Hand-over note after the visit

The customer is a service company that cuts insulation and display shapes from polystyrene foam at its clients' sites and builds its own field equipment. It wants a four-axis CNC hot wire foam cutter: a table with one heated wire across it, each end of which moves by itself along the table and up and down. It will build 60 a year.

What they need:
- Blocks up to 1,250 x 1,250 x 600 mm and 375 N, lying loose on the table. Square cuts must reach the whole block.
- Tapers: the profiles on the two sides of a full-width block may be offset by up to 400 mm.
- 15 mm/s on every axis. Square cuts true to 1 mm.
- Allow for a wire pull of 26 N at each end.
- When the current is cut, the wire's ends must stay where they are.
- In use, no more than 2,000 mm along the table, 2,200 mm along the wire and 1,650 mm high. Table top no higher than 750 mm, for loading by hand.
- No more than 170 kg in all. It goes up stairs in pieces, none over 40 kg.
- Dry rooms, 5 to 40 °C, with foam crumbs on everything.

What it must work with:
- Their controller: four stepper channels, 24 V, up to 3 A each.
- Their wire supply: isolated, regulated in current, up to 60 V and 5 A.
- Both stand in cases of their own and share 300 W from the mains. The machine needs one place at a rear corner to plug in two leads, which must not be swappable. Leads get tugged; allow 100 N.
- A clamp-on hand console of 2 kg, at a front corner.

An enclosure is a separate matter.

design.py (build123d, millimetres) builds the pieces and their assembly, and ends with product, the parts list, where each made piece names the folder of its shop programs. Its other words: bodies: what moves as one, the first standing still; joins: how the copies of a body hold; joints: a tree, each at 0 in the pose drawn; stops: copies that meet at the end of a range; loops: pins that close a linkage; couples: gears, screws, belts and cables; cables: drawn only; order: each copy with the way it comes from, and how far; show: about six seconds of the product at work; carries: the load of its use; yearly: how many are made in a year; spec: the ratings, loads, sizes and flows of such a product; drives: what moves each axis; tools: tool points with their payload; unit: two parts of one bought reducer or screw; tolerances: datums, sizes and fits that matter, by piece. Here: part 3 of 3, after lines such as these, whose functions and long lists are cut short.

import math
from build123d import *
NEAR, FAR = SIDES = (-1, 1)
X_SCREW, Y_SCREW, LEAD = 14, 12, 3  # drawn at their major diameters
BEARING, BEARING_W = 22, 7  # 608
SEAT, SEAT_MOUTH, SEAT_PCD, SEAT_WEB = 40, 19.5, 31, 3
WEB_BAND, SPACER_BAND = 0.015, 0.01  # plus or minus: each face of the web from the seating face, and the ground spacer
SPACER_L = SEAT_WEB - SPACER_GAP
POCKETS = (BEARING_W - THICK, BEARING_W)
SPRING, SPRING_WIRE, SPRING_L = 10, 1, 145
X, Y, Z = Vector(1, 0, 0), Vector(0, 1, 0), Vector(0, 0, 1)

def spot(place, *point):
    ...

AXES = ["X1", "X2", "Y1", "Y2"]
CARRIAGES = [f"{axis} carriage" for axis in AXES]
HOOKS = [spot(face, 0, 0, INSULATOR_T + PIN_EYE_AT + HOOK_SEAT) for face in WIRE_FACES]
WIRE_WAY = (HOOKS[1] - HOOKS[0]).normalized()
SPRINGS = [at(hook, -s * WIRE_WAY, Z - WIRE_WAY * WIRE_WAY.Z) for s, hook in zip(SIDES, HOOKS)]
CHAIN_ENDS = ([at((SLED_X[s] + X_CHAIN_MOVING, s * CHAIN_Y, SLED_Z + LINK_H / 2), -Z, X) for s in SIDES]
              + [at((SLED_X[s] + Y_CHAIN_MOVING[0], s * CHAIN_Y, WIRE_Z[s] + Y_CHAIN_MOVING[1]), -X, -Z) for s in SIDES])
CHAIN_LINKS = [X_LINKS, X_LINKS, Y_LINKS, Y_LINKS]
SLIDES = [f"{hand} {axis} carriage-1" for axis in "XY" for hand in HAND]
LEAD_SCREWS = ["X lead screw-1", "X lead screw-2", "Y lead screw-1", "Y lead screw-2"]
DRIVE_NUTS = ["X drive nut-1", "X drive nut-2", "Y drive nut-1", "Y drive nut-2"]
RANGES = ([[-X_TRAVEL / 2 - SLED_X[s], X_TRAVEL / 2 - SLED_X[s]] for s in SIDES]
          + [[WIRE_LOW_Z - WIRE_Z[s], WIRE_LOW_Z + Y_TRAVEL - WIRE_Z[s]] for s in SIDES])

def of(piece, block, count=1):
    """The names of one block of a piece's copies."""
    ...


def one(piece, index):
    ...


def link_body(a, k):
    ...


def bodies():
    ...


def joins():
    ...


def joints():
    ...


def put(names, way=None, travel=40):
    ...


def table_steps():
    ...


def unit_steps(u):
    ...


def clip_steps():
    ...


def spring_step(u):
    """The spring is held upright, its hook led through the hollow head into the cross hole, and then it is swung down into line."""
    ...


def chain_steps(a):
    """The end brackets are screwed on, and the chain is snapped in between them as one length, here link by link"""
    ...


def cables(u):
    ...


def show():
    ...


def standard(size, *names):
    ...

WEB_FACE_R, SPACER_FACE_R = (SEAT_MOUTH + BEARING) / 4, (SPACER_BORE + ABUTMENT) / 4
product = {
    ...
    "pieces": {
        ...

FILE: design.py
        **standard("ISO4026 M4x6", "Set screw"),
        **standard("WOOD 4x16", "Worktop screw"),
    },
    "tolerances": {  # web and spacer set the end play of each lead screw's two bearings
        "Bearing seat": {"datums": [[0, SEAT_PCD / 2, 0], [BEARING / 2, 0, -POCKETS[0] / 2]],
                         "features": [{"at": [WEB_FACE_R, 0, -POCKETS[0] - z], "place": WEB_BAND} for z in (0, SEAT_WEB)]},
        "Bearing spacer": {"datums": [[SPACER_FACE_R, 0, 0]], "features": [{"at": [SPACER_FACE_R, 0, SPACER_L], "place": SPACER_BAND}]},
    },
    "bodies": bodies(),
    "joins": joins(),
    "joints": joints(),
    "stops": [{"joint": axis, "at": end, "between": [SLIDES[a], ring]} for a, axis in enumerate(AXES) for end, ring in zip(RANGES[a], of("Stop ring", a, 2))],
    "loops": [{"between": [link_body(a, CHAIN_LINKS[a] - 1), CARRIAGES[a]], "at": CHAIN_ENDS[a].position, "axis": Y} for a in range(4)],
    "couples": [{"follows": f"{axis} screw", "drive": axis, "ratio": -360 / LEAD, "between": [LEAD_SCREWS[a], DRIVE_NUTS[a]], "unit": True} for a, axis in enumerate(AXES)],
    # 900 mm/min is 300 rpm. The screws lock themselves and pass 27% (X) and 30% (Y) on: 0.55 N m gives 300 N, 1.1 N m gives 600 N.
    # Each axis has its whole range, but the controller homes both towers together and keeps the wire's ends within 630 of each other (120 of the springs' 150).
    "drives": [{"joint": axis, "by": [one("Motor", a), one("Motor rotor", a)], "rated": 300, "peak": 600, "speed": 15} for a, axis in enumerate(AXES)],
    "tools": [{"on": one("Wire pin", u), "at": HOOKS[u], "payload_kg": 2.7} for u in range(2)],  # the wire's largest pull, 26 N along the wire
    # The controller and the wire supply stand in cases of their own (110 to 220 V, 300 W) and plug in at the foot of the near rear leg.
    # Rails: motors 24 V, four chopper channels of 3 A; home switches 24 V, 0.1 A; wire 0 to 60 V DC, 5 A, isolated and regulated in current.
    # Each unit has one socket, keyed to its own lead, and one harness. This is made up with all its plugs, and laid sideways into the slit conduit and the opened chains.
    # Leaving it at the rear housing: X motor (channel X1 or X2, 4 x 0.5 mm2), X home switch (its input, 3 x 0.14 mm2), earth (1.5 mm2, on a 10 A pole) to a bare spot on the frame.
    # Going on through the X chain: Y motor (channel Y1 or Y2, 4 x 0.5 mm2), Y home switch (its input, 3 x 0.14 mm2), heating lead (1.5 mm2, on a 10 A pole).
    # Heating circuit: plus, unit 1's mast and Y chain, lug, pin, spring, 0.35 mm NiCr wire (16 ohms), spring, pin, lug, unit 2's chains, minus.
    # The wire's pull of 10 N and more presses the contacts at both hooks of each plated spring (0.5 ohm, 2 W).
    # For this wire the supply is set to 2 A at most (35 V, 70 W, about 400 C in air). If the circuit opens, as when the wire breaks, it switches off and the drives stop.
    # Mains, fuses and fans are in those cases; only isolated low voltage reaches the machine. Wire and screws run open, as the enclosure is an option.
    # The stop button on the controller cuts the motor and wire rails; the screws lock themselves, so there are no brakes.
    "cables": [*cables(0), *cables(1),
               {"d": 0.35, "finish": "steel", "through": [[f"spring {u + 1}", spot(SPRINGS[u], 0, 0, SPRING_L), WIRE_WAY] for u in range(2)]}],
    "order": [*table_steps(), *unit_steps(0), *unit_steps(1), put("Worktop-1", Z), put(of("Worktop screw", 0, 9), -Z),
              *clip_steps(), *[step for a in range(4) for step in chain_steps(a)], spring_step(0), spring_step(1)],
    "show": show(),
    "carries": [{"on": ["Worktop-1"], "newtons": 375}],  # the largest foam block
    "spec": {"grams": 150000, "volts": 60, "watts": 300,
             "loads": [{"on": one("Wire pin", u), "newtons": 26, "way": -s * WIRE_WAY, "at": HOOKS[u]} for u, s in enumerate(SIDES)]},
}
